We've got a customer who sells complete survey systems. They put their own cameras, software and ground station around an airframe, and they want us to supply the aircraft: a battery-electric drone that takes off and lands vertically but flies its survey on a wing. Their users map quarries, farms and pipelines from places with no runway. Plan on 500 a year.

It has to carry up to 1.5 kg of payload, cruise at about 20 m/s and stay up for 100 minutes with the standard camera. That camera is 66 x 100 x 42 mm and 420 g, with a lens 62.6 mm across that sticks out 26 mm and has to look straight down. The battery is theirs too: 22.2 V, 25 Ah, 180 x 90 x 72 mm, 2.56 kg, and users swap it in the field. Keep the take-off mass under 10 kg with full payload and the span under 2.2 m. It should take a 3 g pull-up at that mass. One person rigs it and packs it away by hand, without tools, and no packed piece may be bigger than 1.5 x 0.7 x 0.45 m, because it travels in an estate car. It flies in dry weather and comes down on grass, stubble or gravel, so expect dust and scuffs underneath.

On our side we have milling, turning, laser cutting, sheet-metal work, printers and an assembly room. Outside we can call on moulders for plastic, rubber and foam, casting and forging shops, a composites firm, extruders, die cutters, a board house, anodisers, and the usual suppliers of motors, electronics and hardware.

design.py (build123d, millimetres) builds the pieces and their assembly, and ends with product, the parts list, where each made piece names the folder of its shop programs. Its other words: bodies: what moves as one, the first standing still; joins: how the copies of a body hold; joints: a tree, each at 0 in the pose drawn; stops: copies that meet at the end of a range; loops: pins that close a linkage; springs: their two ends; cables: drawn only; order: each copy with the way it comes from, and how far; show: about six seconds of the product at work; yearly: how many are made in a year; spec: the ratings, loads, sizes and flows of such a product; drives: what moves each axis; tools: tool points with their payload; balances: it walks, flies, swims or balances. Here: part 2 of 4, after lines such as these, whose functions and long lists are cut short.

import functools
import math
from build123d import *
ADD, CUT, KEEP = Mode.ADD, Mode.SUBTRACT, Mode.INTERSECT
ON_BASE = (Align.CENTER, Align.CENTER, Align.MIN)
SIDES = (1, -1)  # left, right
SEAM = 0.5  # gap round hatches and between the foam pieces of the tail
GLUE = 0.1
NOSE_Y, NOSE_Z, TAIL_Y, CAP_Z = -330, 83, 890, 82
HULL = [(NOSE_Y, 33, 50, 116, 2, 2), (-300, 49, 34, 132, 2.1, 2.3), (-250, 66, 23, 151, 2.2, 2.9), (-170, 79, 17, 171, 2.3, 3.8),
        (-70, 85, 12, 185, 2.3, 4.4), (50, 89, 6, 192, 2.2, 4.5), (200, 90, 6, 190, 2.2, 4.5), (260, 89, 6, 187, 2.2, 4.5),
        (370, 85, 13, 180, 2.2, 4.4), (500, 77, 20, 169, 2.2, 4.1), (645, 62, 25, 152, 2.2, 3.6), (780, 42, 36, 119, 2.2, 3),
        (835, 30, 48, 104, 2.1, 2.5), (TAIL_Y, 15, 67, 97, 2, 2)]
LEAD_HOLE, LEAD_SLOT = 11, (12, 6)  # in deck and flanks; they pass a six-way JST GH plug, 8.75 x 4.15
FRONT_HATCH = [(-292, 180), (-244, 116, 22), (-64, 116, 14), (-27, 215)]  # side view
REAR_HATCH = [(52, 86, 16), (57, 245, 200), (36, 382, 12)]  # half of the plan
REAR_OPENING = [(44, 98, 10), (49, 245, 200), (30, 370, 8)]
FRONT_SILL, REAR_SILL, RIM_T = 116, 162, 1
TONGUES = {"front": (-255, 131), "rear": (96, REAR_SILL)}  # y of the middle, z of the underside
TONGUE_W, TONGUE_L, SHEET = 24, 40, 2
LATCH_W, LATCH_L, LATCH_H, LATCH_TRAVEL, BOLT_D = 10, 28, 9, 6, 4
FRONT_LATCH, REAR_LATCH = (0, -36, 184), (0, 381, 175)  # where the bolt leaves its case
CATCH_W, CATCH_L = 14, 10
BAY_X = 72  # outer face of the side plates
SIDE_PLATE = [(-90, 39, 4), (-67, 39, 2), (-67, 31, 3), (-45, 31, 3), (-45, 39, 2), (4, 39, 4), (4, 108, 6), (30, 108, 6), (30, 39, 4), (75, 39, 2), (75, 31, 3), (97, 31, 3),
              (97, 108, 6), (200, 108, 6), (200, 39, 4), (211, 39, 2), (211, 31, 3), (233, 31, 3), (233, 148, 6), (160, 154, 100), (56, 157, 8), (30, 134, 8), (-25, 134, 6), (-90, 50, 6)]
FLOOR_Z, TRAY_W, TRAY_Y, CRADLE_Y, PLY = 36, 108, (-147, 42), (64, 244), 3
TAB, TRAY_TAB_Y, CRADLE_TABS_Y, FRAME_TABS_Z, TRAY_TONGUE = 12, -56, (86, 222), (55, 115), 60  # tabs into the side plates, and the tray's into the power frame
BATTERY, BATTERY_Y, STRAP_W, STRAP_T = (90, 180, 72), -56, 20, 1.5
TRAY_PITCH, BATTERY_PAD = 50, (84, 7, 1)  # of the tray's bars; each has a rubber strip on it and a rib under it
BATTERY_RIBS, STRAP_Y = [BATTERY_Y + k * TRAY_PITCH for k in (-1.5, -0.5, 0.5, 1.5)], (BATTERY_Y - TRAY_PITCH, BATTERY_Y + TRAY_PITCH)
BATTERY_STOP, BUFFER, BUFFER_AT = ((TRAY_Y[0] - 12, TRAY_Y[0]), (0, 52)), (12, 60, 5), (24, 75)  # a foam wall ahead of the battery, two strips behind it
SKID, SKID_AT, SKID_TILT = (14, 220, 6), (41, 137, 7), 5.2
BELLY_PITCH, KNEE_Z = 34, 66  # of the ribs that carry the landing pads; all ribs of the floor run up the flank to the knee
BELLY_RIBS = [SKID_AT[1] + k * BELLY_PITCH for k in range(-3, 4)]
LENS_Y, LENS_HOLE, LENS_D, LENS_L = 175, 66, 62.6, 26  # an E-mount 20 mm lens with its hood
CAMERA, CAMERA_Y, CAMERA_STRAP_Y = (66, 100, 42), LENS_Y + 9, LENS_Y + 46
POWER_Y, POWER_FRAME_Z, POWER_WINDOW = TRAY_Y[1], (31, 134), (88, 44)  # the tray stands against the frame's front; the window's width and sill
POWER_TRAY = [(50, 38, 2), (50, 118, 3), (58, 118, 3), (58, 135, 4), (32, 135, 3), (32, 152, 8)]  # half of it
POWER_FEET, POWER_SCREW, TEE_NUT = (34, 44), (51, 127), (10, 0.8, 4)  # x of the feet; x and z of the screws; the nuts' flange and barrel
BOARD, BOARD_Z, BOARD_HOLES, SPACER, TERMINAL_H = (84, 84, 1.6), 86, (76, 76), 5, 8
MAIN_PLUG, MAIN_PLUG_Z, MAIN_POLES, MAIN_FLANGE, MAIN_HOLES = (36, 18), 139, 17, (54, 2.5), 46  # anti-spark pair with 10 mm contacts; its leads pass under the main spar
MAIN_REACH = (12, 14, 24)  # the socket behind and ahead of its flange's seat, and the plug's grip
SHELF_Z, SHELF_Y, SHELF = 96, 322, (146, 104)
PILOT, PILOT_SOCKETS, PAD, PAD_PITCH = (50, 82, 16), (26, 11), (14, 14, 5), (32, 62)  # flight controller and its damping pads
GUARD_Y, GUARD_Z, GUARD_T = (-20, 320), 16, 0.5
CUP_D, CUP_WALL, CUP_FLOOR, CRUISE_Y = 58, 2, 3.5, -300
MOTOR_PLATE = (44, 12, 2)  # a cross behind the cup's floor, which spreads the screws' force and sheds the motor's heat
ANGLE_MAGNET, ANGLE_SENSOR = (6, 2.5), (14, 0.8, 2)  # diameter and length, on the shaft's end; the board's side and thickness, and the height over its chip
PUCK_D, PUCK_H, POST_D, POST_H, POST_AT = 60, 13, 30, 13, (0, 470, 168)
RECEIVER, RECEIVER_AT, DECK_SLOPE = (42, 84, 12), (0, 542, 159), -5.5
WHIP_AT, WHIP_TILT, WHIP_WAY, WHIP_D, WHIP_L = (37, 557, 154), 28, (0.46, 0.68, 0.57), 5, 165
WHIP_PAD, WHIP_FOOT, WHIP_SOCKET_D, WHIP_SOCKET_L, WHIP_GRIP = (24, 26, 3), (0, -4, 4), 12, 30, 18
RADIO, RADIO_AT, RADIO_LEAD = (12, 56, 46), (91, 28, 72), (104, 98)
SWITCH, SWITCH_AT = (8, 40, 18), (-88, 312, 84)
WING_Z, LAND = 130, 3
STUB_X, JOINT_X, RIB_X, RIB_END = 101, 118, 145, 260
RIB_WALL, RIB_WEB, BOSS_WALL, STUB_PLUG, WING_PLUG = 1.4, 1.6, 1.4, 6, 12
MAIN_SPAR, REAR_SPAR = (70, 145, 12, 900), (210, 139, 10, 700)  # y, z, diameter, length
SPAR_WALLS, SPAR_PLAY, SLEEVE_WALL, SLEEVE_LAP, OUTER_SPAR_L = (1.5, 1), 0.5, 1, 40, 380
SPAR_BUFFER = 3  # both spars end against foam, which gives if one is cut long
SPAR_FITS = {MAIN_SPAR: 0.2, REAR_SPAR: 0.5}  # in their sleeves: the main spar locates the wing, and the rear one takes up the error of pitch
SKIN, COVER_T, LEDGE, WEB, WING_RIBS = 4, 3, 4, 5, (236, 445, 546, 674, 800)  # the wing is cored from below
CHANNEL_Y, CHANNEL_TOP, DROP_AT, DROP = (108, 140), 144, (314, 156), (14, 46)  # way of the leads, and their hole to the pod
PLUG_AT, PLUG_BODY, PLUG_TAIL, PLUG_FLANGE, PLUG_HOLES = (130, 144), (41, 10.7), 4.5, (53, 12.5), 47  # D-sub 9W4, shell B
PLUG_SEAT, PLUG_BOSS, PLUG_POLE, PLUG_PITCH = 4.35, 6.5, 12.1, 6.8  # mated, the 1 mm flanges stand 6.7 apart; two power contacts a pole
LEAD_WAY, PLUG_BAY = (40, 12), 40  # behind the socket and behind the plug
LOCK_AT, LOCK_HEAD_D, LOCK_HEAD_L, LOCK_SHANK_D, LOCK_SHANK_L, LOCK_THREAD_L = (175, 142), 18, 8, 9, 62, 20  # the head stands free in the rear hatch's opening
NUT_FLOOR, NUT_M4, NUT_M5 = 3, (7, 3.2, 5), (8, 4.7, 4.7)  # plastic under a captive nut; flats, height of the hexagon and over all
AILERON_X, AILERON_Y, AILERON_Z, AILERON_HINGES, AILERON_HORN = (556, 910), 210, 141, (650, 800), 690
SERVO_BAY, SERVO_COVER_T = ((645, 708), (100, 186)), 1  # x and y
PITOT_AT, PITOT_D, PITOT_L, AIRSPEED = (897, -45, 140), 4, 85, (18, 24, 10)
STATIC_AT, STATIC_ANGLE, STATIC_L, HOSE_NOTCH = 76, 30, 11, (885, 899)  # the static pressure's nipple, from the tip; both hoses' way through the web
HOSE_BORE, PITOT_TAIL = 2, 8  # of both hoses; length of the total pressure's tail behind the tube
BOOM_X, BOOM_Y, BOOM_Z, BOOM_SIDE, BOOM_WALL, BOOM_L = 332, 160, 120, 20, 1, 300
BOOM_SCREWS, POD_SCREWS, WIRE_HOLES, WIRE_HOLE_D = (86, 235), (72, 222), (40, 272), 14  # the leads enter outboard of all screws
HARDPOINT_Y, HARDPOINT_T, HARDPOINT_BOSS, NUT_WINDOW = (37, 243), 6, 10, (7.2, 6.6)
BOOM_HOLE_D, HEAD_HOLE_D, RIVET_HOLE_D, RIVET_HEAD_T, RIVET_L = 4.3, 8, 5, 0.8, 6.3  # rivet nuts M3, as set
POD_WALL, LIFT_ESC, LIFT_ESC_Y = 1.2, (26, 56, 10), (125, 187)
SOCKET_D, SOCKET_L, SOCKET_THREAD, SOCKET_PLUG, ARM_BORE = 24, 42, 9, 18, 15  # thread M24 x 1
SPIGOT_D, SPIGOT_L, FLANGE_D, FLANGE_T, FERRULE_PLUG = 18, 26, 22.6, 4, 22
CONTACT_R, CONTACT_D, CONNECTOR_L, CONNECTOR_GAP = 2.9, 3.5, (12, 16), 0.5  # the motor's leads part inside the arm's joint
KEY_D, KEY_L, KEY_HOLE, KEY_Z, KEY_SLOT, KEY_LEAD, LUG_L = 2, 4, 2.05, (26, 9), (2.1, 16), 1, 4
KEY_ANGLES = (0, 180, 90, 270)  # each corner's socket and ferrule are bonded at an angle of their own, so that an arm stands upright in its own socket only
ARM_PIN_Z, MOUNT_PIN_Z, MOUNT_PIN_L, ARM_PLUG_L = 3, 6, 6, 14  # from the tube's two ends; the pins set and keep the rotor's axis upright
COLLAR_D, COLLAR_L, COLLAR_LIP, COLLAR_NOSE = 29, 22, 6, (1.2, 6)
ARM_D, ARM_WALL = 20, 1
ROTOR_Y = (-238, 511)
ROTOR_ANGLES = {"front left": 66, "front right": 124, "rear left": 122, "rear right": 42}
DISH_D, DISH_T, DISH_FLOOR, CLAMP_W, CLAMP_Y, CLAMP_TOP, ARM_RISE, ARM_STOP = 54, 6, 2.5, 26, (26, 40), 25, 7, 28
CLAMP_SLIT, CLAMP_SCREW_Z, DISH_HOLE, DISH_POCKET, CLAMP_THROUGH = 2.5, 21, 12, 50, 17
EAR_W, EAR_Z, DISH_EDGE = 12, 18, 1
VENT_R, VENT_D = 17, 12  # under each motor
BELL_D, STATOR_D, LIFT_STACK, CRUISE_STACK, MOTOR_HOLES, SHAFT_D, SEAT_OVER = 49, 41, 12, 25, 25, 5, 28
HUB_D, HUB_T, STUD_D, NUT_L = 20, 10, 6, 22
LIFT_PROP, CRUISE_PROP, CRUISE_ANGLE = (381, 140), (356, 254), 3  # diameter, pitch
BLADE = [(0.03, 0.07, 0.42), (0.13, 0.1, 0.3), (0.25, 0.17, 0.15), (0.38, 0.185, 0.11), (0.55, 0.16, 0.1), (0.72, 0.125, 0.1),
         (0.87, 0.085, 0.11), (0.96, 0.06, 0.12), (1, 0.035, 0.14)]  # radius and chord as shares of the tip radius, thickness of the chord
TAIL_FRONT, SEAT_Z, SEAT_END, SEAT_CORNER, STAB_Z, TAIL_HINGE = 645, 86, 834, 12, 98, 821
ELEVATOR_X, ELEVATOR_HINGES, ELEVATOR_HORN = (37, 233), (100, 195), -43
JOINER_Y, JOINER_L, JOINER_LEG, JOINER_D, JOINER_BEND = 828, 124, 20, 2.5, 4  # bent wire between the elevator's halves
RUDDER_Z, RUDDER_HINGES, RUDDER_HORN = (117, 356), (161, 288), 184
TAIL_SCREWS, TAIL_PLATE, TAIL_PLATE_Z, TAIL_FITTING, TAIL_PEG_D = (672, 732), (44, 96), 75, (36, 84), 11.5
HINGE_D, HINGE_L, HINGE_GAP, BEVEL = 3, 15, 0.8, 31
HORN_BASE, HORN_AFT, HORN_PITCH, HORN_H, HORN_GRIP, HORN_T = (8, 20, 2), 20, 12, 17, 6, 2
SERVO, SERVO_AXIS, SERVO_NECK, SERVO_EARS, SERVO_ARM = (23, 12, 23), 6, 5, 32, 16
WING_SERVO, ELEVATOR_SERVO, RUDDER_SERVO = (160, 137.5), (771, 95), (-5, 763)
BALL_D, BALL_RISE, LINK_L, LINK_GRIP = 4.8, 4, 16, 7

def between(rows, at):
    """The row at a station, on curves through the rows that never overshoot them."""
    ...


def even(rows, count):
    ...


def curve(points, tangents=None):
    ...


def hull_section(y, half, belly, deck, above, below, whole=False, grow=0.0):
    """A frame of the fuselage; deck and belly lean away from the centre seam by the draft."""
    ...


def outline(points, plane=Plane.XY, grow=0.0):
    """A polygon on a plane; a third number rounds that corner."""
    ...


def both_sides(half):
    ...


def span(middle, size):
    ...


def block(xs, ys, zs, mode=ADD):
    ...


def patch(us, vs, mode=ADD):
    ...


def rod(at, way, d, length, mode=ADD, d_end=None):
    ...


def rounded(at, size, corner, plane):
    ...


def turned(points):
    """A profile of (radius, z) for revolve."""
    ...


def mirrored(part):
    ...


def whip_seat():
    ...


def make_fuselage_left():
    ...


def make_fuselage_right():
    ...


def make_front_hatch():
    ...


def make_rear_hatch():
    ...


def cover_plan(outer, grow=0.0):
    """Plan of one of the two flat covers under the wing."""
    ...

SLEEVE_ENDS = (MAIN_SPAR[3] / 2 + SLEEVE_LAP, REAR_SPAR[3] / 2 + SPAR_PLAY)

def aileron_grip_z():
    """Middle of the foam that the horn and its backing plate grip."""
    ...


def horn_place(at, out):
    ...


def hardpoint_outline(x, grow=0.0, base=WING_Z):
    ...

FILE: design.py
def belly(grow):
    """The lower fuselage, so much outside the foam, a little longer than the guard."""
    stations = [GUARD_Y[0] - 40 + (GUARD_Y[1] - GUARD_Y[0] + 80) * k / 14 for k in range(15)]
    return Solid.make_loft([hull_section(*between(HULL, y), True, grow).outer_wire() for y in stations])


def make_belly_guard():
    with BuildPart() as guard:
        block((-100, 100), GUARD_Y, (0, GUARD_Z))
        add(belly(GLUE + GUARD_T), mode=KEEP)
        add(belly(GLUE), mode=CUT)
        rod((0, LENS_Y, 0), (0, 0, 1), LENS_HOLE, GUARD_Z, CUT)
    return guard.part


def make_hardpoint():
    """Rib that carries the boom on both spars"""
    with BuildPart() as rib:
        extrude(hardpoint_outline(0), HARDPOINT_T / 2, both=True)
        with BuildSketch(Plane.YZ):
            for y, z, d, _ in (MAIN_SPAR, REAR_SPAR):
                with Locations((y, z)):
                    Circle(d / 2 + SLEEVE_WALL + GLUE)
            for y, length, high in ((50, 16, 12), (99, 10, 17), (sum(CHANNEL_Y) / 2, 32, 16), (158, 28, 14), (187, 22, 12)):
                with Locations((y, WING_Z + 3 + high / 2)):
                    RectangleRounded(length, high, 3)  # lightening, and the way of the leads
            with Locations((223, 137)):
                Circle(3)
        extrude(amount=HARDPOINT_T, both=True, mode=CUT)
        for y in BOOM_SCREWS:
            rod((0, y, WING_Z), (0, 0, 1), HARDPOINT_BOSS, NUT_FLOOR)
            rod((0, y, WING_Z), (0, 0, 1), BOOM_HOLE_D, NUT_FLOOR, CUT)
            block(span(0, HARDPOINT_BOSS), span(y, NUT_WINDOW[0]), (WING_Z + NUT_FLOOR, WING_Z + NUT_FLOOR + NUT_WINDOW[1]), CUT)  # holds a lock nut by its flats
    return rib.part


# ---- Printed fittings

def whip_way():
    """The whip's direction as its base's pad sees it."""
    return (Rot(DECK_SLOPE, WHIP_TILT, 0).inverse() * Pos(WHIP_WAY)).position.normalized()


def whip_lead():
    return Vector(WHIP_FOOT) + whip_way() * (WHIP_SOCKET_L - WHIP_GRIP - 1)


@functools.cache
def make_whip_base_left():
    way = whip_way()
    with BuildPart() as base:
        with Locations(WHIP_FOOT):
            Sphere(WHIP_SOCKET_D / 2 + 0.3)
        rod(WHIP_FOOT, way, WHIP_SOCKET_D, WHIP_SOCKET_L, ADD, WHIP_SOCKET_D - 2)
        with BuildSketch():
            RectangleRounded(*WHIP_PAD[:2], 3)
        extrude(amount=WHIP_PAD[2])
        split(bisect_by=Plane.XY)
        rod(whip_lead() + way, way, WHIP_D + 2 * GLUE, WHIP_GRIP, CUT)
        rod(whip_lead() - way * 1.5, way, 3, 5, CUT)
        rod(whip_lead(), Vector(-1, 0, 0).rotate(Axis.Y, -WHIP_TILT), 2.5, 12, CUT)  # coaxial lead
        across = way.cross(Vector(0, 1, 0).cross(way)).normalized()
        rod(whip_lead() + way * 5 - across * WHIP_SOCKET_D / 2, across, 2.5, WHIP_SOCKET_D, CUT)  # lets the glue in
    return base.part


def make_whip_base_right():
    return mirrored(make_whip_base_left())


def make_puck_post():
    r = POST_D / 2
    with BuildPart() as post:
        revolve(turned([(r - 4, 0), (r, 0), (r, POST_H - 5), (r + 3, POST_H - 2), (r + 3, POST_H), (LEAD_HOLE / 2, POST_H), (LEAD_HOLE / 2, POST_H - 3), (r - 4, POST_H - 3)]), Axis.Z)
    return post.part


# ---- Flat pieces; each lies on z = 0

def make_side_plate():
    """x and y are the aircraft's y and z."""
    with BuildPart() as plate:
        with BuildSketch():
            add(outline(SIDE_PLATE))
            for y, z, d, _ in (MAIN_SPAR, REAR_SPAR):
                with Locations((y, z)):
                    Circle(d / 2 + SLEEVE_WALL + GLUE, mode=CUT)
            with Locations(LOCK_AT):
                Circle(LOCK_SHANK_D / 2 + 0.5, mode=CUT)
            with Locations(PLUG_AT):
                RectangleRounded(*LEAD_WAY, 4, mode=CUT)
            for y, thick in ((TRAY_TAB_Y, SHEET), *((y, PLY) for y in CRADLE_TABS_Y)):
                patch(span(y, TAB + 2 * GLUE), (FLOOR_Z, FLOOR_Z + max(thick + 2 * GLUE, 3)), CUT)
            for z in FRAME_TABS_Z:
                patch(span(POWER_Y + PLY / 2, PLY + 2 * GLUE), span(z, TAB + 2 * GLUE), CUT)
            add(outline([(-81, 47, 4), (-14, 47, 4), (-14, 124, 3), (-22, 124, 3)]), mode=CUT)
            with Locations(*[(y, z) for y in (60, 83, 219) for z in (60, 89, 118)]):
                RectangleRounded(17, 23, 3, mode=CUT)
            with Locations(*[(y, 121) for y in (18, 114, 146, 178)]):
                RectangleRounded(24, 14, 3, mode=CUT)
        extrude(amount=SHEET)
    return plate.part


def make_battery_tray():
    with BuildPart() as tray:
        with BuildSketch():
            with Locations((0, sum(TRAY_Y) / 2)):
                RectangleRounded(TRAY_W, TRAY_Y[1] - TRAY_Y[0], 4)
            patch(span(0, 2 * BAY_X), span(TRAY_TAB_Y, TAB))
            patch(span(0, TRAY_TONGUE), (POWER_Y, POWER_Y + PLY))
            for s in SIDES:
                patch(sorted(s * x for x in POWER_FEET), (POWER_Y - PLY - GLUE, POWER_Y), CUT)  # the power tray's feet stand in these
            with Locations(*[(x, y) for x in span(0, BATTERY[0] + STRAP_T) for y in STRAP_Y]):
                RectangleRounded(STRAP_T + 2, STRAP_W + 2, 1, mode=CUT)
            for y, wide in ((STRAP_Y[0], 29), (BATTERY_Y, 43), (STRAP_Y[1], 29)):
                with Locations(*[(x, y) for x in span(0, wide + 6)]):
                    RectangleRounded(wide, TRAY_PITCH - BATTERY_PAD[1], 4, mode=CUT)
        extrude(amount=SHEET)
    return tray.part


def make_power_frame():
    """Ties the side plates together behind the battery; y is the aircraft's z."""
    (low, high), (wide, sill) = POWER_FRAME_Z, POWER_WINDOW
    with BuildPart() as frame:
        with BuildSketch():
            add(outline(both_sides([(BAY_X - SHEET, low, 4), (BAY_X - SHEET, high, 2), (wide / 2, high, 2), (wide / 2, sill, 2)])))
            for s in SIDES:
                for z in FRAME_TABS_Z:
                    patch(sorted((s * (BAY_X - SHEET), s * BAY_X)), span(z, TAB))
            patch(span(0, TRAY_TONGUE + 2 * GLUE), (FLOOR_Z, FLOOR_Z + SHEET + GLUE), CUT)
            with Locations(*[(x, z) for x in span(0, 116) for z in (58, 96)]):
                RectangleRounded(13, 32, 3, mode=CUT)  # cooling air
            with Locations(*[(s * POWER_SCREW[0], POWER_SCREW[1]) for s in SIDES]):
                Circle(TEE_NUT[2] / 2 + GLUE / 2, mode=CUT)
        extrude(amount=PLY)
    return frame.part


def make_power_tray():
    """The battery's rear stop, with the board on its back; two screws free it, and it comes out by the front hatch. y is the aircraft's z."""
    (inner, outer), top = POWER_FEET, FLOOR_Z + SHEET
    with BuildPart() as tray:
        with BuildSketch():
            add(outline(both_sides([(inner + 0.2, top), (inner + 0.2, FLOOR_Z), (outer - 0.2, FLOOR_Z), (outer - 0.2, top), *POWER_TRAY])))
            with Locations((0, BOARD_Z)):
                with GridLocations(*BOARD_HOLES, 2, 2):
                    Circle(1.6, mode=CUT)
                with GridLocations(11, 1, 3, 1):
                    SlotOverall(76, 6, rotation=90, mode=CUT)  # cooling air
                with GridLocations(BOARD_HOLES[0], 1, 2, 1):
                    SlotOverall(56, 8, rotation=90, mode=CUT)
            with Locations(*[(s * x, z) for x, z in (POWER_SCREW, (MAIN_HOLES / 2, MAIN_PLUG_Z)) for s in SIDES]):
                Circle(1.7, mode=CUT)
            with Locations((0, MAIN_PLUG_Z)):
                RectangleRounded(MAIN_PLUG[0] + 0.4, MAIN_PLUG[1] + 0.4, 2, mode=CUT)
        extrude(amount=PLY)
    return tray.part


def make_camera_cradle():
    """It is also the upper flange of the ribs over the landing pads."""
    with BuildPart() as cradle:
        with BuildSketch():
            with Locations((0, sum(CRADLE_Y) / 2)):
                RectangleRounded(TRAY_W, CRADLE_Y[1] - CRADLE_Y[0], 4)
            for y in CRADLE_TABS_Y:
                patch(span(0, 2 * BAY_X), span(y, TAB))
            with Locations((0, LENS_Y)):
                Circle(LENS_D / 2 + 0.3, mode=CUT)
            with Locations(*[(x, y) for x in span(0, 48) for y in span(BELLY_RIBS[2], BELLY_PITCH)]):
                RectangleRounded(42, BELLY_PITCH - 10, 4, mode=CUT)
            with Locations((0, CAMERA_STRAP_Y + 2)):
                RectangleRounded(50, 18, 4, mode=CUT)
            with Locations(*[(x, CAMERA_STRAP_Y) for x in span(0, CAMERA[0] + STRAP_T)]):
                RectangleRounded(STRAP_T + 2, STRAP_W + 2, 1, mode=CUT)
        extrude(amount=PLY)
    return cradle.part


def make_motor_plate():
    length, width, thick = MOTOR_PLATE
    with BuildPart() as plate:
        with BuildSketch():
            for angle in (0, 90):
                RectangleRounded(length, width, 4, rotation=angle)
            Circle(4, mode=CUT)
            with PolarLocations(MOTOR_HOLES / 2, 4):
                Circle(1.7, mode=CUT)
        extrude(amount=thick)
    return plate.part


def make_shelf():
    with BuildPart() as shelf:
        with BuildSketch():
            RectangleRounded(*SHELF, 6)
            with GridLocations(92, 48, 2, 2):
                RectangleRounded(38, 42, 5, mode=CUT)
            RectangleRounded(36, 40, 5, mode=CUT)
        extrude(amount=PLY)
    return shelf.part


def make_tail_plate():
    with BuildPart() as plate:
        with BuildSketch():
            RectangleRounded(*TAIL_PLATE, 5)
            with GridLocations(1, TAIL_SCREWS[1] - TAIL_SCREWS[0], 1, 2):
                Circle(2.25, mode=CUT)
        extrude(amount=PLY)
    return plate.part


def make_hatch_rim():
    with BuildPart() as rim:
        extrude(outline(both_sides(REAR_HATCH), grow=-SEAM), RIM_T)
        extrude(outline(both_sides(REAR_OPENING)), RIM_T, mode=CUT)
    return rim.part


def width_at(rows, y, z):
    _, half, belly_z, deck, above, _ = between(rows, y)
    return half * (1 - ((2 * z - belly_z - deck) / (deck - belly_z)) ** above) ** (1 / above)


def make_sill_strip():
    stations = (FRONT_HATCH[1][0] + 16, (FRONT_HATCH[1][0] + FRONT_HATCH[2][0]) / 2, FRONT_HATCH[2][0] - 14)
    outer = [(round(width_at(HULL, y, FRONT_SILL)) - 2, y) for y in stations]
    with BuildPart() as strip:
        with BuildSketch():
            with BuildLine():
                ThreePointArc(outer)
                ThreePointArc([(x - 9, y) for x, y in outer])
                for x, y in outer[::2]:
                    Line((x, y), (x - 9, y))
            make_face()
        extrude(amount=RIM_T, dir=(0, 0, 1))
    return strip.part


def pad(width, length, thick, corner):
    with BuildPart() as flat:
        with BuildSketch():
            RectangleRounded(width, length, corner)
        extrude(amount=thick)
    return flat.part


def make_tongue():
    return pad(TONGUE_W, TONGUE_L, SHEET, 5)


def make_catch():
    return pad(CATCH_W, CATCH_L, SHEET, 1)


def make_skid():
    return pad(*SKID, 6)


def make_damping_pad():
    return pad(*PAD, 2)


def make_battery_pad():
    return pad(*BATTERY_PAD, 2)


def make_battery_buffer():
    return pad(*BUFFER, 3)


def make_spar_buffer():
    with BuildPart() as buffer:
        Cylinder(MAIN_SPAR[2] / 2, SPAR_BUFFER, align=ON_BASE)
    return buffer.part


def make_backing_plate():
    with BuildPart() as plate:
        with BuildSketch():
            RectangleRounded(*HORN_BASE[:2], 2)
            with GridLocations(1, HORN_PITCH, 1, 2):
                Circle(1.2, mode=CUT)
        extrude(amount=SHEET)
    return plate.part


def make_root_cover():
    with BuildPart() as cover:
        with BuildSketch():
            add(cover_plan(False, -0.2))
            with Locations(DROP_AT):
                RectangleRounded(*DROP, 4, mode=CUT)
        extrude(amount=COVER_T)
    return cover.part


def make_outer_cover():
    with BuildPart() as cover:
        extrude(cover_plan(True, -0.2), COVER_T)
    return cover.part

def make_servo_cover():
    (x0, x1), (y0, y1) = SERVO_BAY
    with BuildPart() as cover:
        with BuildSketch():
            with Locations(((x0 + x1) / 2, (y0 + y1) / 2)):
                RectangleRounded(x1 - x0 - 0.4, y1 - y0 - 0.4, 2)
            with Locations((AILERON_HORN + 2, WING_SERVO[0])):
                RectangleRounded(16, 38, 3, mode=CUT)
        extrude(amount=SERVO_COVER_T)
    return cover.part


def make_power_board():
    with BuildPart() as board:
        with BuildSketch():
            RectangleRounded(*BOARD[:2], 3)
            with GridLocations(*BOARD_HOLES, 2, 2):
                Circle(1.6, mode=CUT)
        extrude(amount=BOARD[2])
    return board.part


# ---- Bent wire

def make_elevator_joiner():
    """Its legs point aft"""
    left, right = span(0, JOINER_L)
    with BuildPart() as joiner:
        with BuildLine():
            FilletPolyline((left, JOINER_LEG), (left, 0), (right, 0), (right, JOINER_LEG), radius=JOINER_BEND)
        with BuildSketch(Plane((left, JOINER_LEG, 0), z_dir=(0, -1, 0))):
            Circle(JOINER_D / 2)
        sweep()
    return joiner.part


# ---- Machined aluminium

def drilled(at, way, d, depth):
    """A blind hole that ends in the drill's point."""
    rod(at, way, d, depth, CUT)
    rod(Vector(at) + Vector(way) * depth, way, d, 0.3 * d, CUT, 0)


def make_boom_centre():
    with BuildPart() as boom:
        with BuildSketch(Plane.XZ):
            RectangleRounded(BOOM_SIDE, BOOM_SIDE, BOOM_WALL)
            Rectangle(BOOM_SIDE - 2 * BOOM_WALL, BOOM_SIDE - 2 * BOOM_WALL, mode=CUT)
        extrude(amount=BOOM_L / 2, both=True)
        for y in BOOM_SCREWS:
            rod((0, y - BOOM_Y, 0), (0, 0, 1), BOOM_HOLE_D, BOOM_SIDE, CUT)
            rod((0, y - BOOM_Y, 0), (0, 0, -1), HEAD_HOLE_D, BOOM_SIDE, CUT)  # lets the screw's head in
        for y in POD_SCREWS:
            rod((0, y - BOOM_Y, 0), (0, 0, -1), RIVET_HOLE_D, BOOM_SIDE, CUT)
        for y in WIRE_HOLES:
            rod((0, y - BOOM_Y, 0), (0, 0, -1), WIRE_HOLE_D, BOOM_SIDE, CUT)
    return boom.part


SOCKET_SQUARE = BOOM_SIDE - 2 * BOOM_WALL - GLUE
SOCKET_FLOOR = SOCKET_L - SPIGOT_L - CONNECTOR_GAP - CONNECTOR_L[0]  # the boom's connector is seated on it
SOCKET_RELIEF = (22.4, 2.5)  # diameter, width; it seats the O-ring that keeps the collar from shaking loose


def make_arm_socket():
    """z runs outward from the end of the boom's centre; the M24 x 1 thread takes the collar."""
    r, start, (relief_d, relief) = SOCKET_D / 2, SOCKET_L - SOCKET_THREAD, SOCKET_RELIEF
    with BuildPart() as socket:
        revolve(turned([(ARM_BORE / 2, -SOCKET_PLUG), (r - 0.5, -SOCKET_PLUG), (r, 0.5 - SOCKET_PLUG), (r, start - relief), (relief_d / 2, start - relief), (relief_d / 2, start), (r, start),
                        (r, SOCKET_L - 0.6), (r - 0.6, SOCKET_L), (SPIGOT_D / 2 + 0.4, SOCKET_L), (SPIGOT_D / 2, SOCKET_L - 0.4), (SPIGOT_D / 2, SOCKET_FLOOR), (ARM_BORE / 2, SOCKET_FLOOR)]), Axis.Z)
        with BuildSketch():
            Circle(SOCKET_D)
            Rectangle(SOCKET_SQUARE, SOCKET_SQUARE, mode=CUT)
        extrude(amount=-SOCKET_PLUG, mode=CUT)
        for z in KEY_Z:
            rod((0, 0, z), (0, 1, 0), KEY_HOLE, SOCKET_D, CUT)
    return socket.part


FERRULE_SPIGOT, FERRULE_SEAT = SPIGOT_D - 0.05, ARM_D - 2 * ARM_WALL - GLUE


def key_slot():
    """Outline of the spigot's slot, from its tip at y = 0."""
    half, length = KEY_SLOT[0] / 2, KEY_SLOT[1]
    with BuildSketch() as slot:
        Polygon(*both_sides([(half + KEY_LEAD, -KEY_LEAD), (half, KEY_LEAD), (half, length - half)]), align=None)
        with Locations((0, length - half)):
            Circle(half)
    return slot.sketch.face()


def make_arm_ferrule():
    """z = 0 meets the socket's face; the end above the flange is bonded into the arm, whose pin takes the hole that gives its corner's key angle."""
    a, b, c, end = FERRULE_SPIGOT / 2, FLANGE_D / 2, FERRULE_SEAT / 2, FLANGE_T + FERRULE_PLUG
    with BuildPart() as ferrule:
        revolve(turned([(ARM_BORE / 2, -SPIGOT_L), (a - 0.5, -SPIGOT_L), (a, 0.5 - SPIGOT_L), (a, 0), (b, 0), (b, FLANGE_T), (c, FLANGE_T), (c, end - 0.5), (c - 0.5, end),
                        (ARM_BORE / 2, end)]), Axis.Z)
        extrude(Pos(0, 0, -SPIGOT_L) * (Plane.XZ * key_slot()), SPIGOT_D, dir=(0, 1, 0), mode=CUT)
        for angle in KEY_ANGLES:
            rod((0, 0, FLANGE_T + ARM_PIN_Z), Vector(1, 0, 0).rotate(Axis.Z, angle), KEY_HOLE, ARM_D, CUT)
    return ferrule.part


def make_arm_plug():
    """Bonded into the arm's outer end, it backs the tube under the clamp; z = 0 is that end."""
    r, bore = FERRULE_SEAT / 2, ARM_BORE / 2
    with BuildPart() as plug:
        revolve(turned([(bore, 0), (r, 0), (r, ARM_PLUG_L - 0.5), (r - 0.5, ARM_PLUG_L), (bore, ARM_PLUG_L)]), Axis.Z)
        rod((0, 0, MOUNT_PIN_Z), (1, 0, 0), KEY_HOLE, ARM_D, CUT)
    return plug.part


COLLAR_BORE, COLLAR_RELIEF, COLLAR_EDGE = ARM_D + 0.3, (24.4, 3), 2
SKIRT_D, SKIRT_L, SKIRT_LEAD = 24.8, 3, 0.4  # squeezes the O-ring by a fifth


def make_collar():
    """Draws the ferrule into the socket; z = 0 is its open end."""
    r, t, lip, (relief_d, relief) = COLLAR_D / 2, SOCKET_D / 2, COLLAR_L - COLLAR_LIP, COLLAR_RELIEF
    with BuildPart() as collar:
        revolve(turned([(t, SKIRT_L), (SKIRT_D / 2, SKIRT_L), (SKIRT_D / 2, SKIRT_LEAD), (SKIRT_D / 2 + SKIRT_LEAD, 0), (r - COLLAR_NOSE[0], 0), (r, COLLAR_NOSE[1]),
                        (r, COLLAR_L - 2 * COLLAR_EDGE), (r - COLLAR_EDGE, COLLAR_L), (COLLAR_BORE / 2, COLLAR_L), (COLLAR_BORE / 2, lip), (relief_d / 2, lip), (relief_d / 2, lip - relief), (t, lip - relief)]), Axis.Z)
    return collar.part


LOCK_RELIEF = (3.8, 1.6)  # it seats the O-ring that keeps the screw from shaking loose


def make_wing_screw():
    """z = 0 is the shoulder that bears on the fuselage's rib; M5 below it."""
    shank, head, top, (relief_d, relief) = LOCK_SHANK_D / 2, LOCK_HEAD_D / 2, LOCK_SHANK_L + LOCK_HEAD_L, LOCK_RELIEF
    with BuildPart() as screw:
        revolve(turned([(0, -LOCK_THREAD_L), (1.9, -LOCK_THREAD_L), (2.5, 0.6 - LOCK_THREAD_L), (2.5, -relief), (relief_d / 2, -relief), (relief_d / 2, 0), (shank, 0), (shank, LOCK_SHANK_L),
                        (head - 0.5, LOCK_SHANK_L), (head, LOCK_SHANK_L + 0.5), (head, top), (0, top)]), Axis.Z)
    return screw.part


MOUNT_FILLET, CLAMP_CORNER = 8, 2


def mount_plan():
    with BuildSketch() as plan:
        Circle(DISH_D / 2)
        with Locations((0, CLAMP_Y[1] / 2)):
            Rectangle(CLAMP_W, CLAMP_Y[1])
        fillet(plan.vertices().filter_by_position(Axis.Y, 5, CLAMP_Y[0]), MOUNT_FILLET)
        fillet(plan.vertices().group_by(Axis.Y)[-1], CLAMP_CORNER)
    return plan.sketch.face()


def make_motor_mount():
    """The motor stands on z = 0 and the arm comes in along y."""
    middle = sum(CLAMP_Y) / 2
    with BuildPart() as mount:
        extrude(mount_plan(), CLAMP_TOP + DISH_T, both=True)
        block((-40, 40), (-40, 50), (-DISH_T, -50), CUT)
        chamfer(mount.faces().sort_by(Axis.Z)[0].edges(), DISH_EDGE)
        block((-40, 40), (-40, 50), (CLAMP_TOP, 50), CUT)
        for s in SIDES:
            block((s * EAR_W / 2, s * 40), (-40, 50), (EAR_Z, 50), CUT)
        block((-40, 40), (-40, CLAMP_Y[0]), (0, 50), CUT)
        rod((0, 0, -DISH_FLOOR), (0, 0, -1), DISH_POCKET, DISH_T, CUT)
        with Locations((0, 0, 0)):
            Hole(DISH_HOLE / 2)
        with PolarLocations(MOTOR_HOLES / 2, 4):
            Hole(1.7)
        with PolarLocations(VENT_R, 4, 45):
            Hole(VENT_D / 2)
        rod((0, CLAMP_Y[0] - 1, ARM_RISE), (0, 1, 0), CLAMP_THROUGH, 20, CUT)
        rod((0, ARM_STOP, ARM_RISE), (0, 1, 0), ARM_D + 0.02, 20, CUT)
        rod((0, CLAMP_Y[1] - 0.4, ARM_RISE), (0, 1, 0), ARM_D + 0.02, 0.4, CUT, ARM_D + 0.82)
        block(span(0, CLAMP_SLIT), (CLAMP_Y[0] - 1, 50), (ARM_RISE, 50), CUT)
        rod((0, middle, CLAMP_SCREW_Z), (1, 0, 0), 3.4, 20, CUT)
        rod((0, middle, CLAMP_SCREW_Z), (-1, 0, 0), 3, 20, CUT)  # tapped M3
        rod((0, ARM_STOP + MOUNT_PIN_Z, ARM_RISE), (1, 0, 0), KEY_HOLE, 20, CUT)
    return mount.part


# ---- Bought parts

def tube(d, bore, length):
    with BuildPart() as piece:
        with BuildSketch():
            Circle(d / 2)
            if bore:
                Circle(bore / 2, mode=CUT)
        extrude(amount=length)
    return piece.part


def arm_tube(length):
    """Cut to length and cross-drilled for the two pins."""
    with BuildPart() as arm:
        add(tube(ARM_D, ARM_D - 2 * ARM_WALL, length))
        for z in (ARM_PIN_Z, length - MOUNT_PIN_Z):
            rod((0, 0, z), (1, 0, 0), KEY_HOLE, ARM_D, CUT)
    return arm.part


def dowel(length):
    with BuildPart() as pin:
        Cylinder(KEY_D / 2, length, align=ON_BASE)
        chamfer(pin.edges().filter_by(GeomType.CIRCLE), 0.2)
    return pin.part


def button_screw(length):
    """ISO 7380 M3."""
    with BuildPart() as piece:
        with BuildSketch(Plane.XZ):
            with BuildLine():
                Polyline((1.3, 1.65), (0, 1.65), (0, -length), (1.15, -length), (1.5, 0.35 - length), (1.5, 0), (2.85, 0), (2.85, 0.35))
                RadiusArc((2.85, 0.35), (1.3, 1.65), -3)
            make_face()
        revolve(axis=Axis.Z)
        with BuildSketch(Plane.XY.offset(1.65)):
            RegularPolygon(1, 6, major_radius=False)
        extrude(amount=-1.1, mode=CUT)
    return piece.part


def make_tee_nut():
    """Its flange lies on z = 0; the prongs are left off"""
    flange, thick, barrel = TEE_NUT
    with BuildPart() as nut:
        revolve(turned([(1.5, thick), (flange / 2, thick), (flange / 2, 0), (barrel / 2, 0), (barrel / 2, 0.2 - PLY), (1.5, 0.2 - PLY)]), Axis.Z)
    return nut.part


def screw(d, length, head_d, head_h, key=0.0):
    """Socket screw with that key, or pan-head tapping screw without one."""
    tip = (d / 2 - 0.12 * d, 0.12 * d) if key else (0.2, 0.8 * d)
    with BuildPart() as piece:
        revolve(turned([(0, -length), (tip[0], -length), (d / 2, tip[1] - length), (d / 2, 0), (head_d / 2, 0), (head_d / 2, head_h, head_h * (0.1 if key else 0.45)), (0, head_h)]), Axis.Z)
        with BuildSketch(Plane.XY.offset(head_h)):
            if key:
                RegularPolygon(key / 2, 6, major_radius=False)
            else:
                Rectangle(d, 0.25 * d)
                Rectangle(0.25 * d, d)
        extrude(amount=-0.55 * head_h, mode=CUT)
    return piece.part


def hex_nut(d, flats, high, total):
    """What stands over the hexagon is a lock nut's nylon ring."""
    with BuildPart() as nut:
        with BuildSketch():
            RegularPolygon(flats / 2, 6, major_radius=False)
        extrude(amount=high)
        Cylinder(0.46 * flats, total, align=ON_BASE)
        Hole(d / 2)
    return nut.part


def make_rivet_nut():
    """As set in the boom's wall, with its head on z = 0."""
    r, fold = RIVET_HOLE_D / 2, -BOOM_WALL - 1
    with BuildPart() as nut:
        revolve(turned([(1.85, RIVET_HEAD_T), (4, RIVET_HEAD_T), (4, 0), (r, 0), (r, -BOOM_WALL), (1.35 * r, -BOOM_WALL), (1.35 * r, fold), (r - 0.05, fold), (r - 0.05, -RIVET_L),
                        (1.5, -RIVET_L), (1.5, 3.7 - RIVET_L), (1.85, 3.7 - RIVET_L)]), Axis.Z)
    return nut.part


def make_grommet():
    """The wall's outer face lies on z = 0."""
    r, low = WIRE_HOLE_D / 2, -BOOM_WALL - 2
    bore, lip = r - 1.5, r + 1.8
    with BuildPart() as grommet:
        revolve(turned([(bore, 2, 1), (lip, 2, 0.8), (lip, 0, 0.8), (r, 0), (r, -BOOM_WALL), (lip, -BOOM_WALL, 0.8), (lip, low, 0.8), (bore, low, 1)]), Axis.Z)
    return grommet.part


def make_o_ring(bore, cord):
    with BuildPart() as ring:
        Torus((bore + cord) / 2, cord / 2)
    return ring.part


# Outrunners, 12 slots and 14 poles; z = 0 is the mounting face. Four M3 on a 25 mm cross
BASE_D, BASE_T, BASE_VENT_R, CORE_D, STATOR_Z, COIL, BEARING, AIR_GAP, MAGNET_T = 44, 4, 16, 15, 9, 3, (11, 5), 0.4, 2


def motor_base(stack):
    top = STATOR_Z + stack + COIL
    with BuildPart() as base:
        with BuildSketch():
            Circle(BASE_D / 2)
            with PolarLocations(BASE_VENT_R, 4, 45):
                Circle(5, mode=CUT)
            with PolarLocations(MOTOR_HOLES / 2, 4):
                Circle(1.5, mode=CUT)
        extrude(amount=BASE_T)
        Cylinder(CORE_D / 2, top, align=ON_BASE)
        Hole(4)
        for z in (0, top - BEARING[1]):
            rod((0, 0, z), (0, 0, 1), *BEARING, CUT)
    return base.part


def motor_stator(stack):
    with BuildPart() as stator:
        with BuildSketch(Plane.XY.offset(STATOR_Z)):
            Circle(STATOR_D / 2)
            Circle(STATOR_D / 2 - 1.2, mode=CUT)
            with PolarLocations(STATOR_D / 2, 12, 15):
                Rectangle(4, 2, mode=CUT)
            with PolarLocations(15, 12):
                Rectangle(10, 3)
            Circle(11)
            Circle(CORE_D / 2, mode=CUT)
        extrude(amount=stack)
        with BuildSketch(Plane.XY.offset(STATOR_Z - COIL)):
            with PolarLocations(15.2, 12):
                Trapezoid(8, 7.4, 78, rotation=90)  # coils
        extrude(amount=stack + 2 * COIL)
    return stator.part


def motor_bell(stack):
    r, rim, seat, bore = BELL_D / 2, STATOR_Z + stack + COIL + 1, stack + SEAT_OVER, STATOR_D / 2 + AIR_GAP + MAGNET_T
    with BuildPart() as bell:
        revolve(turned([(0, -2.5), (SHAFT_D / 2, -2.5), (SHAFT_D / 2, -0.9), (2, -0.9), (2, -0.1), (SHAFT_D / 2, -0.1), (SHAFT_D / 2, rim - 0.9), (3.5, rim - 0.9), (3.5, rim + 1), (9, rim + 3),
                        (bore, rim), (bore, BASE_T + 1), (r, BASE_T + 1), (r, rim + 0.5), (r - 1.5, rim + 2), (11, rim + 6), (11, rim + 8), (8, rim + 9), (8, seat), (STUD_D / 2, seat),
                        (STUD_D / 2, seat + HUB_T + 11.5), (STUD_D / 2 - 0.5, seat + HUB_T + 12), (0, seat + HUB_T + 12)]), Axis.Z)
        with BuildSketch(Plane.XY.offset(rim - 1)):
            with PolarLocations(16.6, 6):
                Trapezoid(14, 8.6, 64, rotation=90)  # windows between the spokes
        extrude(amount=8, mode=CUT)
        with BuildSketch(Plane.XY.offset(STATOR_Z)):
            with PolarLocations(bore - MAGNET_T / 2 + 0.2, 14):
                Rectangle(MAGNET_T + 0.4, 7.5)  # magnets
        extrude(amount=stack)
    return bell.part


def make_angle_sensor():
    """z = 0 lies on the motor plate; the chip reads the magnet through the board."""
    side, thick, high = ANGLE_SENSOR
    with BuildPart() as sensor:
        with BuildSketch():
            RectangleRounded(side, side, 1)
        extrude(amount=thick)
        block(span(0, 5), span(0, 6), (0, high))
    return sensor.part


def make_circlip():
    with BuildPart() as clip:
        with BuildSketch():
            Circle(4.5)
            Circle(2, mode=CUT)
            with Locations((0, 3)):
                Rectangle(3.3, 6, mode=CUT)
        extrude(amount=0.7)
    return clip.part


def propeller(diameter, pitch, hand):
    """Two blades along x on a hub that stands on z = 0; hand 1 turns anticlockwise about z."""
    tip, sections = diameter / 2, []
    for share, wide, thick in even(BLADE, 13):
        r, chord = share * tip, wide * tip
        twist = min(math.degrees(math.atan(pitch / (2 * math.pi * r))), 14 + 85 * share)
        along = [(k / 5) ** 2 for k in range(6)]
        half = [thick * chord * 1.3 * math.sqrt(f) * (1 - f) + 0.25 * f for f in along]
        back, face = ([(r, hand * (0.42 - f) * chord, s * h + 0.14 * chord * f * (1 - f)) for f, h in zip(along, half)] for s in SIDES)
        wire = Wire([curve([*back[:0:-1], *face]), Edge.make_line(face[-1], back[-1])])
        sections.append(Pos(0, 0, HUB_T / 2 + 0.01 * r) * Rot(hand * twist, 0, 0) * Face(wire))
    with BuildPart() as blade:
        loft(sections)
    with BuildPart() as prop:
        Cylinder(HUB_D / 2, HUB_T, rotation=(0, 0, 90), align=ON_BASE)
        with PolarLocations(0, 2):
            add(blade.part)
        Hole(STUD_D / 2 + 0.03)
    return prop.part


def make_spinner_nut():
    with BuildPart() as nut:
        with BuildSketch(Plane.XZ):
            with BuildLine():
                Polyline((0, NUT_L), (0, 14), (STUD_D / 2, 14), (STUD_D / 2, 0), (8.5, 0), (8.5, 2), (6.5, 2.5), (6.5, 10))
                ThreePointArc((6.5, 10), (5.3, 16), (2.2, NUT_L - 0.6))
                Line((2.2, NUT_L - 0.6), (0, NUT_L))
            make_face()
        revolve(axis=Axis.Z)
        rod((-10, 0, 16.5), (1, 0, 0), 3, 20, CUT)  # for a tommy bar
    return nut.part


def make_servo_case():
    """z is the output's axis, and the arm lies in z = 0."""
    l, w, h = SERVO
    middle, top = SERVO_AXIS - l / 2, -SERVO_NECK
    with BuildPart() as case:
        block(span(middle, l), span(0, w), (top - h, top))
        fillet(case.edges().filter_by(Axis.Z), 1)
        block(span(middle, SERVO_EARS), span(0, w), (top - 6, top - 4))
        rod((0, 0, top), (0, 0, 1), w - 1, 2.4)
        with Locations(*[(x, 0, top) for x in span(middle, SERVO_EARS - 4.4)]):
            Hole(1)
        rod((0, 0, 0), (0, 0, -1), 5.1, 10, CUT)
    return case.part


def make_servo_arm():
    with BuildPart() as arm:
        with BuildSketch():
            Circle(3.5)
            with Locations((SERVO_ARM, 0)):
                Circle(2.6)
            Polygon((0, -3.5), (SERVO_ARM, -2.6), (SERVO_ARM, 2.6), (0, 3.5), align=None)
            with Locations((SERVO_ARM, 0)):
                Circle(1.05, mode=CUT)
        extrude(amount=HORN_T / 2, both=True)
        rod((0, 0, 0), (0, 0, -1), 7, 2.5)
        rod((0, 0, 0), (0, 0, -1), 5, 9.9)
        rod((0, 0, 0), (0, 0, 1), 3.8, 2.2)  # the arm's screw
    return arm.part


BALL_TOP = 2.1


def make_link_ball():
    with BuildPart() as ball:
        Sphere(BALL_D / 2)
        rod((0, 0, HORN_T / 2 - BALL_RISE), (0, 0, 1), 3.2, BALL_RISE)
        block((-3, 3), (-3, 3), (BALL_TOP, 3), CUT)
        Cylinder(1.03, 10, mode=CUT)
    return ball.part


def make_link_eye():
    with BuildPart() as eye:
        Cylinder(3.8, 2.6)
        rod((3, 0, 0), (1, 0, 0), 2.5, 3, ADD, 4.2)
        rod((6, 0, 0), (1, 0, 0), 4.2, LINK_L - 6)
        Sphere(BALL_D / 2 + 0.03, mode=CUT)
        rod((LINK_L, 0, 0), (-1, 0, 0), 2, LINK_GRIP + 2, CUT)
    return eye.part


def hinge_leaf(way):
    """Half of a pin hinge about x: the fork points forward, the tongue aft."""
    with BuildPart() as leaf:
        rod((-HINGE_D / 2, 0, 0), (1, 0, 0), HINGE_D, HINGE_D)
        block(span(0, HINGE_D), (0, 2.6 * way), span(0, 2))
        if way < 0:
            block(span(0, 1.1), (-1.9, 2), (-2, 2), CUT)
            rod((-HINGE_D / 2, 0, 0), (1, 0, 0), 1, HINGE_D)
        else:
            block(span(0, 1), (-2, 3), (-2, 2), KEEP)
            rod((-HINGE_D, 0, 0), (1, 0, 0), 1.06, 2 * HINGE_D, CUT)
        rod((0, 2.4 * way, 0), (0, way, 0), HINGE_D, HINGE_L - 2.4)
    return leaf.part


KNOB_Y, BOLT_END, LATCH_FLOOR = 5, 12, LATCH_L - 1.5


def make_latch_case():
    with BuildPart() as case:
        block(span(0, LATCH_W), (0, LATCH_L), span(0, LATCH_H))
        rod((0, 0, 0), (0, 1, 0), BOLT_D + 0.2, LATCH_FLOOR, CUT)
        with BuildSketch():
            with Locations((0, KNOB_Y + LATCH_TRAVEL / 2)):
                SlotCenterToCenter(LATCH_TRAVEL, 2.7, rotation=90)
        extrude(amount=LATCH_H, mode=CUT)
    return case.part


def make_latch_bolt():
    with BuildPart() as bolt:
        rod((0, 1.5 - LATCH_TRAVEL, 0), (0, 1, 0), BOLT_D, LATCH_TRAVEL + BOLT_END - 1.5)
        rod((0, 1.5 - LATCH_TRAVEL, 0), (0, -1, 0), BOLT_D, 1.5, ADD, 1.5)
        rod((0, KNOB_Y, 0), (0, 0, 1), 2.6, LATCH_H)
        rod((0, KNOB_Y, LATCH_H / 2 + 0.3), (0, 0, 1), 5.5, 10, ADD, 4)
    return bolt.part


def shell(wide, high, z):
    """The D of a D-sub."""
    lean = high * math.tan(math.radians(10))
    return outline(both_sides([(wide / 2, high / 2, 2), (wide / 2 - lean, -high / 2, 2)]), Plane.XY.offset(z))


def dsub_half(wide, high, reach):
    """z = 0 is the wing's joint; the flange lies in its well, and the shell points along z."""
    with BuildPart() as half:
        extrude(rounded((0, 0), PLUG_BODY, 2, Plane.XY.offset(-PLUG_SEAT)), -PLUG_TAIL)
        extrude(rounded((0, 0), PLUG_FLANGE, 1, Plane.XY.offset(-PLUG_SEAT)), 1)
        extrude(shell(wide, high, 1 - PLUG_SEAT), reach)
        with GridLocations(PLUG_HOLES, 1, 2, 1):
            Hole(1.53)
    return half.part


POWER_CONTACTS = [(x, 0, 1 - PLUG_SEAT) for pole in span(0, 2 * PLUG_POLE) for x in span(pole, PLUG_PITCH)]


def make_wing_socket():
    with BuildPart() as socket:
        add(dsub_half(38.4, 7.9, 6.2))
        for at in POWER_CONTACTS:
            rod(at, (0, 0, 1), 3.66, 7, CUT)
    return socket.part


def make_wing_plug():
    with BuildPart() as plug:
        add(dsub_half(39.8, 9.2, 5.9))
        extrude(shell(38.9, 8.3, 1 - PLUG_SEAT), 6, mode=CUT)
        for at in POWER_CONTACTS:
            rod(at, (0, 0, 1), 3.6, 5.4)
    return plug.part


PHASES = [tuple(p.position)[:2] for p in PolarLocations(CONTACT_R, 3, 90)]


def make_boom_connector():
    """z = 0 is the end of the ferrule's spigot; the groove runs on the socket's key pins."""
    with BuildPart() as connector:
        rod((0, 0, -CONNECTOR_GAP), (0, 0, -1), SPIGOT_D - GLUE, CONNECTOR_L[0])
        block(span(0, KEY_SLOT[0]), (SOCKET_D / 2 - KEY_L - 0.2, SPIGOT_D), (-SPIGOT_L, 0), CUT)
        for at in PHASES:
            rod((*at, -CONNECTOR_GAP), (0, 0, 1), CONTACT_D, 8)
    return connector.part


def make_arm_connector():
    """Its lug lies against the end of the spigot's slot."""
    with BuildPart() as connector:
        Cylinder((ARM_BORE - GLUE) / 2, CONNECTOR_L[1], align=ON_BASE)
        with BuildSketch(Plane.XZ):
            with Locations((0, KEY_SLOT[1] - LUG_L / 2 - GLUE / 2)):
                SlotOverall(LUG_L, KEY_SLOT[0] - GLUE, rotation=90)
        extrude(amount=0.3 - SPIGOT_D / 2)
        for at in PHASES:
            rod((*at, 0), (0, 0, 1), CONTACT_D + 0.06, 9, CUT)
    return connector.part


def case(size, edge):
    with BuildPart() as box:
        Box(*size)
        fillet(box.edges(), edge)
    return box.part


def strap(wide, high):
    """Round a load that stands on z = 0 and the tray under it."""
    w, (under, over) = wide / 2, high
    with BuildPart() as loop:
        extrude(outline([(-w - STRAP_T, -under - STRAP_T, 2), (w + STRAP_T, -under - STRAP_T, 2), (w + STRAP_T, over + STRAP_T, 4), (-w - STRAP_T, over + STRAP_T, 4)], Plane.XZ), STRAP_W / 2, both=True)
        extrude(outline([(-w, -under, 0.5), (w, -under, 0.5), (w, over, 3), (-w, over, 3)], Plane.XZ), STRAP_W, both=True, mode=CUT)
    return loop.part


def make_camera():
    with BuildPart() as camera:
        Box(*CAMERA, align=ON_BASE)
        fillet(camera.edges(), 3)
        rod((0, LENS_Y - CAMERA_Y, 0), (0, 0, -1), LENS_D, LENS_L)
        rod((0, LENS_Y - CAMERA_Y, -LENS_L), (0, 0, 1), LENS_D - 14, 3, CUT, LENS_D - 30)
    return camera.part


def make_flight_controller():
    with BuildPart() as pilot:
        Box(*PILOT, align=ON_BASE)
        fillet(pilot.edges().filter_by(Axis.Z), 6)
        with BuildSketch(Plane.XY.offset(PILOT[2])):
            with GridLocations(*PILOT_SOCKETS, 2, 6):
                Rectangle(9, 4.5)  # JST GH sockets
        extrude(amount=-4, mode=CUT)
    return pilot.part


def make_puck():
    r = PUCK_D / 2
    with BuildPart() as puck:
        revolve(turned([(0, 0), (r - 10, 0), (r + 0.8, 7, 2.5), (r - 6, PUCK_H - 1.2, 12), (0, PUCK_H)]), Axis.Z)
    return puck.part


def make_receiver():
    with BuildPart() as receiver:
        Box(*RECEIVER, align=ON_BASE)
        fillet(receiver.edges().filter_by(Axis.Z), 7)
        fillet(receiver.edges().group_by(Axis.Z)[-1], 2.5)
    return receiver.part


def make_whip():
    with BuildPart() as whip:
        revolve(turned([(0, 0), (WHIP_D / 2, 0), (WHIP_D / 2, WHIP_L - 9), (WHIP_D / 2 + 0.4, WHIP_L - 8), (WHIP_D / 2 + 0.4, WHIP_L, 2), (0, WHIP_L)]), Axis.Z)
    return whip.part


def make_radio():
    with BuildPart() as radio:
        Box(*RADIO)
        fillet(radio.edges(), 1.5)
        rod((1, -10, 0), (0, 0, 1), 8.5, RADIO[2] / 2 + 9)
        rod((1, -10, 0), (0, 0, 1), 8, RADIO[2] / 2 + 31, ADD, 6)  # stub aerial
    return radio.part


def make_safety_switch():
    with BuildPart() as switch:
        Box(*SWITCH)
        fillet(switch.edges(), 1.5)
        rod((0, 10, 0), (-1, 0, 0), 9, SWITCH[0] / 2 + 3)
    return switch.part


STATIC_WAY = Vector(0, 0, 1).rotate(Axis.Y, -STATIC_ANGLE)


def make_pitot():
    """Total pressure comes out at the tail on its end, and the static pressure of the four side holes at the slanted nipple."""
    with BuildPart() as pitot:
        revolve(turned([(0.6, 0), (1.2, 0), (PITOT_D / 2, 3), (PITOT_D / 2, PITOT_L), (HOSE_BORE / 2, PITOT_L),
                        (HOSE_BORE / 2, PITOT_L + PITOT_TAIL), (0.6, PITOT_L + PITOT_TAIL)]), Axis.Z)
        rod(Vector(0, 0, STATIC_AT) + STATIC_WAY * 3, STATIC_WAY, HOSE_BORE, STATIC_L - 3)
        rod(Vector(0, 0, STATIC_AT) + STATIC_WAY * 4, STATIC_WAY, 1, STATIC_L, CUT)
        for p in PolarLocations(PITOT_D / 2, 4, 45):
            rod(p.position + Vector(0, 0, 5 * PITOT_D), -p.position, 0.6, 0.6, CUT)
    return pitot.part


def main_section(grow=0.0):
    """Two corners are cut off, so that the plug goes in one way round."""
    w, h, key = MAIN_PLUG[0] / 2 + grow, MAIN_PLUG[1] / 2 + grow, 4
    return outline([(-w, -h, 1), (w - key, -h), (w, key - h), (w, h - key), (w - key, h), (-w, h, 1)])


def make_battery_socket():
    """z = 0 is its flange's seat, and the mouth points along z."""
    behind, ahead, _ = MAIN_REACH
    with BuildPart() as socket:
        extrude(rounded((0, 0), MAIN_PLUG, 2, Plane.XY.offset(-behind)), behind + ahead)
        extrude(rounded((0, 0), (MAIN_FLANGE[0], MAIN_PLUG[1]), 3, Plane.XY), MAIN_FLANGE[1])
        extrude(main_section(-1.5), ahead, mode=CUT)
        with GridLocations(MAIN_HOLES, 1, 2, 1):
            Hole(1.6)
    return socket.part


def make_battery_plug():
    """In the socket's coordinates."""
    _, ahead, grip = MAIN_REACH
    with BuildPart() as plug:
        extrude(main_section(-1.47), ahead)  # grips by its spring contacts
        extrude(rounded((0, 0), MAIN_PLUG, 2, Plane.XY.offset(ahead)), grip)
    return plug.part


# ---- Places

X, Y, Z = Vector(1, 0, 0), Vector(0, 1, 0), Vector(0, 0, 1)


def place(at, z=Z, x=None):
    return Location(Plane(at, x_dir=x, z_dir=z))


def flat(side, z, thick):
    """A flat piece drawn for the left side, turned over for the right."""
    return Pos(0, 0, z) if side > 0 else Pos(0, 0, z + thick) * Rot(0, 180, 0)


# name, side, -1 front or 1 rear, way of turning seen from above
ROTORS = [("front left", 1, -1, -1), ("front right", -1, -1, 1), ("rear left", 1, 1, 1), ("rear right", -1, 1, -1)]
MOTOR_Z = BOOM_Z - ARM_RISE
MOUNTS = [Pos(s * BOOM_X, ROTOR_Y[end > 0], MOTOR_Z) * Rot(0, 0, 90 + 90 * end) for _, s, end, _ in ROTORS]
BOOM_ENDS = [place((s * BOOM_X, BOOM_Y + end * BOOM_L / 2, BOOM_Z), Y * end, X * -end) for _, s, end, _ in ROTORS]
SOCKETS = [p * Rot(0, 0, angle) for p, angle in zip(BOOM_ENDS, KEY_ANGLES)]
ARM_ROOTS = [p * Pos(0, 0, SOCKET_L + FLANGE_T) for p in BOOM_ENDS]
SPINS = [Pos(s * BOOM_X, ROTOR_Y[end > 0], MOTOR_Z) * Rot(0, 0, ROTOR_ANGLES[name]) for name, s, end, _ in ROTORS]
ARM_L = [abs(y - BOOM_Y) - BOOM_L / 2 - SOCKET_L - FLANGE_T - ARM_STOP for y in ROTOR_Y]
NOSE = place((0, CRUISE_Y, NOSE_Z), -Y, X)
NOSE_SPIN = NOSE * Rot(0, 0, CRUISE_ANGLE)
WASHER_M3, WASHER_M4 = (7, 3.2, 0.5), (9, 4.3, 0.8)
MOTOR_SCREWS = [Rot(0, 0, 90 * k) * Pos(MOTOR_HOLES / 2, 0, 0) * Rot(180, 0, 0) for k in range(4)]
LATCHES = [Pos(FRONT_LATCH), Pos(REAR_LATCH) * Rot(0, 0, 180)]
PLUGS = [place((s * JOINT_X, *PLUG_AT), X * s * way, Y * way) for way in SIDES for s in SIDES]  # the sockets, then the plugs
LOCKS = [place((s * (STUB_X + STUB_PLUG), *LOCK_AT), X * -s) for s in SIDES]
POWER = place((0, POWER_Y, 0), Y, -X)  # the power frame's front, seen from behind
BOARD_AT, BOARD_POSTS = POWER * Pos(0, BOARD_Z, SPACER), [POWER * Pos(0, BOARD_Z) * p for p in GridLocations(*BOARD_HOLES, 2, 2)]
TRAY_FACE = place((0, POWER_Y - PLY, 0), -Y, X)  # the power tray's front
MAIN_SOCKET = TRAY_FACE * Pos(0, MAIN_PLUG_Z)
BATTERY_Z, CAMERA_Z, PILOT_Z = FLOOR_Z + SHEET + BATTERY_PAD[2], FLOOR_Z + PLY, SHELF_Z + PLY + PAD[2]
ESC_Z = BOOM_Z - BOOM_SIDE / 2 - LIFT_ESC[2] / 2
AIRSPEED_AT = (SERVO_BAY[0][0] + 22, 118, WING_SERVO[1] + (SERVO[1] - AIRSPEED[2]) / 2)

class Linkage:
    """A servo, its pushrod and the horn of one control surface."""

    def __init__(self, name, hinge, grip, out, servo, axis, travel):
        self.name, self.hinge, self.out, self.servo, self.axis, self.travel = name, Vector(hinge), out, Vector(servo), axis, travel
        self.horn = horn_place(grip, out)
        self.balls = [self.servo + out * SERVO_ARM + axis * BALL_RISE, Vector(grip) + out * (HORN_GRIP / 2 + HORN_H) + axis * BALL_RISE]
        self.way = (self.balls[1] - self.balls[0]).normalized()
        self.rod = round((self.balls[1] - self.balls[0]).length) - 2 * (LINK_L - LINK_GRIP)

    def at_balls(self, rise=0.0):
        return [place(b + self.axis * rise, self.axis, self.out) for b in self.balls]


LINKAGES = [*(Linkage(f"{n} aileron", (s * AILERON_HORN, AILERON_Y, AILERON_Z), (s * AILERON_HORN, AILERON_Y, aileron_grip_z()), -Z, (s * AILERON_HORN, *WING_SERVO), X * s, travel)
              for n, s, travel in (("left", 1, (-28, 22)), ("right", -1, (-22, 28)))),
            Linkage("elevator", (ELEVATOR_HORN, TAIL_HINGE, STAB_Z), (ELEVATOR_HORN, TAIL_HINGE, STAB_Z), Z, (ELEVATOR_HORN, *ELEVATOR_SERVO), -X, (-25, 25)),
            Linkage("rudder", (0, TAIL_HINGE, RUDDER_HORN), (0, TAIL_HINGE, RUDDER_HORN), -X, (*RUDDER_SERVO, RUDDER_HORN), Z, (-25, 25))]
HINGES = [*(Pos(s * x, AILERON_Y, AILERON_Z) for s in SIDES for x in AILERON_HINGES), *(Pos(s * x, TAIL_HINGE, STAB_Z) for s in SIDES for x in ELEVATOR_HINGES),
          *(place((0, TAIL_HINGE, z), -X, Z) for z in RUDDER_HINGES)]
WHIP_END = (whip_seat() * Pos(whip_lead() + whip_way())).position
CROSS_SLEEVE = 2 * (JOINT_X - RIB_WEB)
WING_SLEEVES = [end - JOINT_X - RIB_WEB for end in SLEEVE_ENDS]
SPAR_BORES = [spar[2] - 2 * wall for spar, wall in zip((MAIN_SPAR, REAR_SPAR), SPAR_WALLS)]
OUTER_BORE = MAIN_SPAR[2] - 2 * SLEEVE_WALL


def left_or_right(v, side):
    return (side * v[0], v[1], v[2]) if isinstance(v, tuple) else (side * v.X, v.Y, v.Z)


def sleeve(spar, length):
    return tube(spar[2] + 2 * SLEEVE_WALL, spar[2] + SPAR_FITS[spar], length)


if __name__ == "__main__":
    bearing, circlip, spinner, lift_base = tube(BEARING[0], SHAFT_D + 0.04, BEARING[1]), make_circlip(), make_spinner_nut(), motor_base(LIFT_STACK)
    lift_stator, lift_bell, m3x6, nut_m3 = motor_stator(LIFT_STACK), motor_bell(LIFT_STACK), screw(3, 6, 5.5, 3, 2.5), hex_nut(3, 5.5, 2.4, 4)
    ccw, cw = propeller(*LIFT_PROP, 1), propeller(*LIFT_PROP, -1)
    lift_seat, cruise_seat = Pos(0, 0, LIFT_STACK + SEAT_OVER), Pos(0, 0, CRUISE_STACK + SEAT_OVER)
    races = lambda stack: [Pos(0, 0, z) for z in (0, STATOR_Z + stack + COIL - BEARING[1])]

    def copies(piece, places):
        return [p * piece for p in places]

    assembly = Compound(children=[
        Location() * make_fuselage_left(),  # Fuselage left-1
        Location() * make_fuselage_right(),  # Fuselage right-1
        Location() * make_front_hatch(),  # Front hatch-1
        Location() * make_rear_hatch(),  # Rear hatch-1
        *copies(make_tongue(), [Pos(0, y, z) for y, z in TONGUES.values()]),  # Hatch tongue
        *copies(make_catch(), [LATCHES[0] * Pos(0, -1.5 - CATCH_L / 2, -BOLT_D / 2 - GLUE - SHEET), LATCHES[1] * Pos(0, -1.5 - CATCH_L / 2, BOLT_D / 2 + GLUE)]),  # Catch plate
        *copies(make_latch_case(), LATCHES),  # Latch case
        *copies(make_latch_bolt(), LATCHES),  # Latch bolt
        *copies(tube(BOLT_D - 0.2, BOLT_D - 0.9, LATCH_FLOOR - BOLT_END), [p * place((0, BOLT_END, 0), Y) for p in LATCHES]),  # Latch spring
        Pos(0, 0, REAR_SILL - RIM_T) * make_hatch_rim(),  # Hatch rim-1
        *copies(make_sill_strip(), [flat(s, FRONT_SILL - RIM_T, RIM_T) for s in SIDES]),  # Sill strip
        *copies(make_side_plate(), [place((x, 0, 0), X, Y) for x in (BAY_X - SHEET, -BAY_X)]),  # Side plate
        Pos(0, 0, FLOOR_Z) * make_battery_tray(),  # Battery tray-1
        Pos(0, 0, FLOOR_Z) * make_camera_cradle(),  # Camera cradle-1
        POWER * make_power_frame(),  # Power frame-1
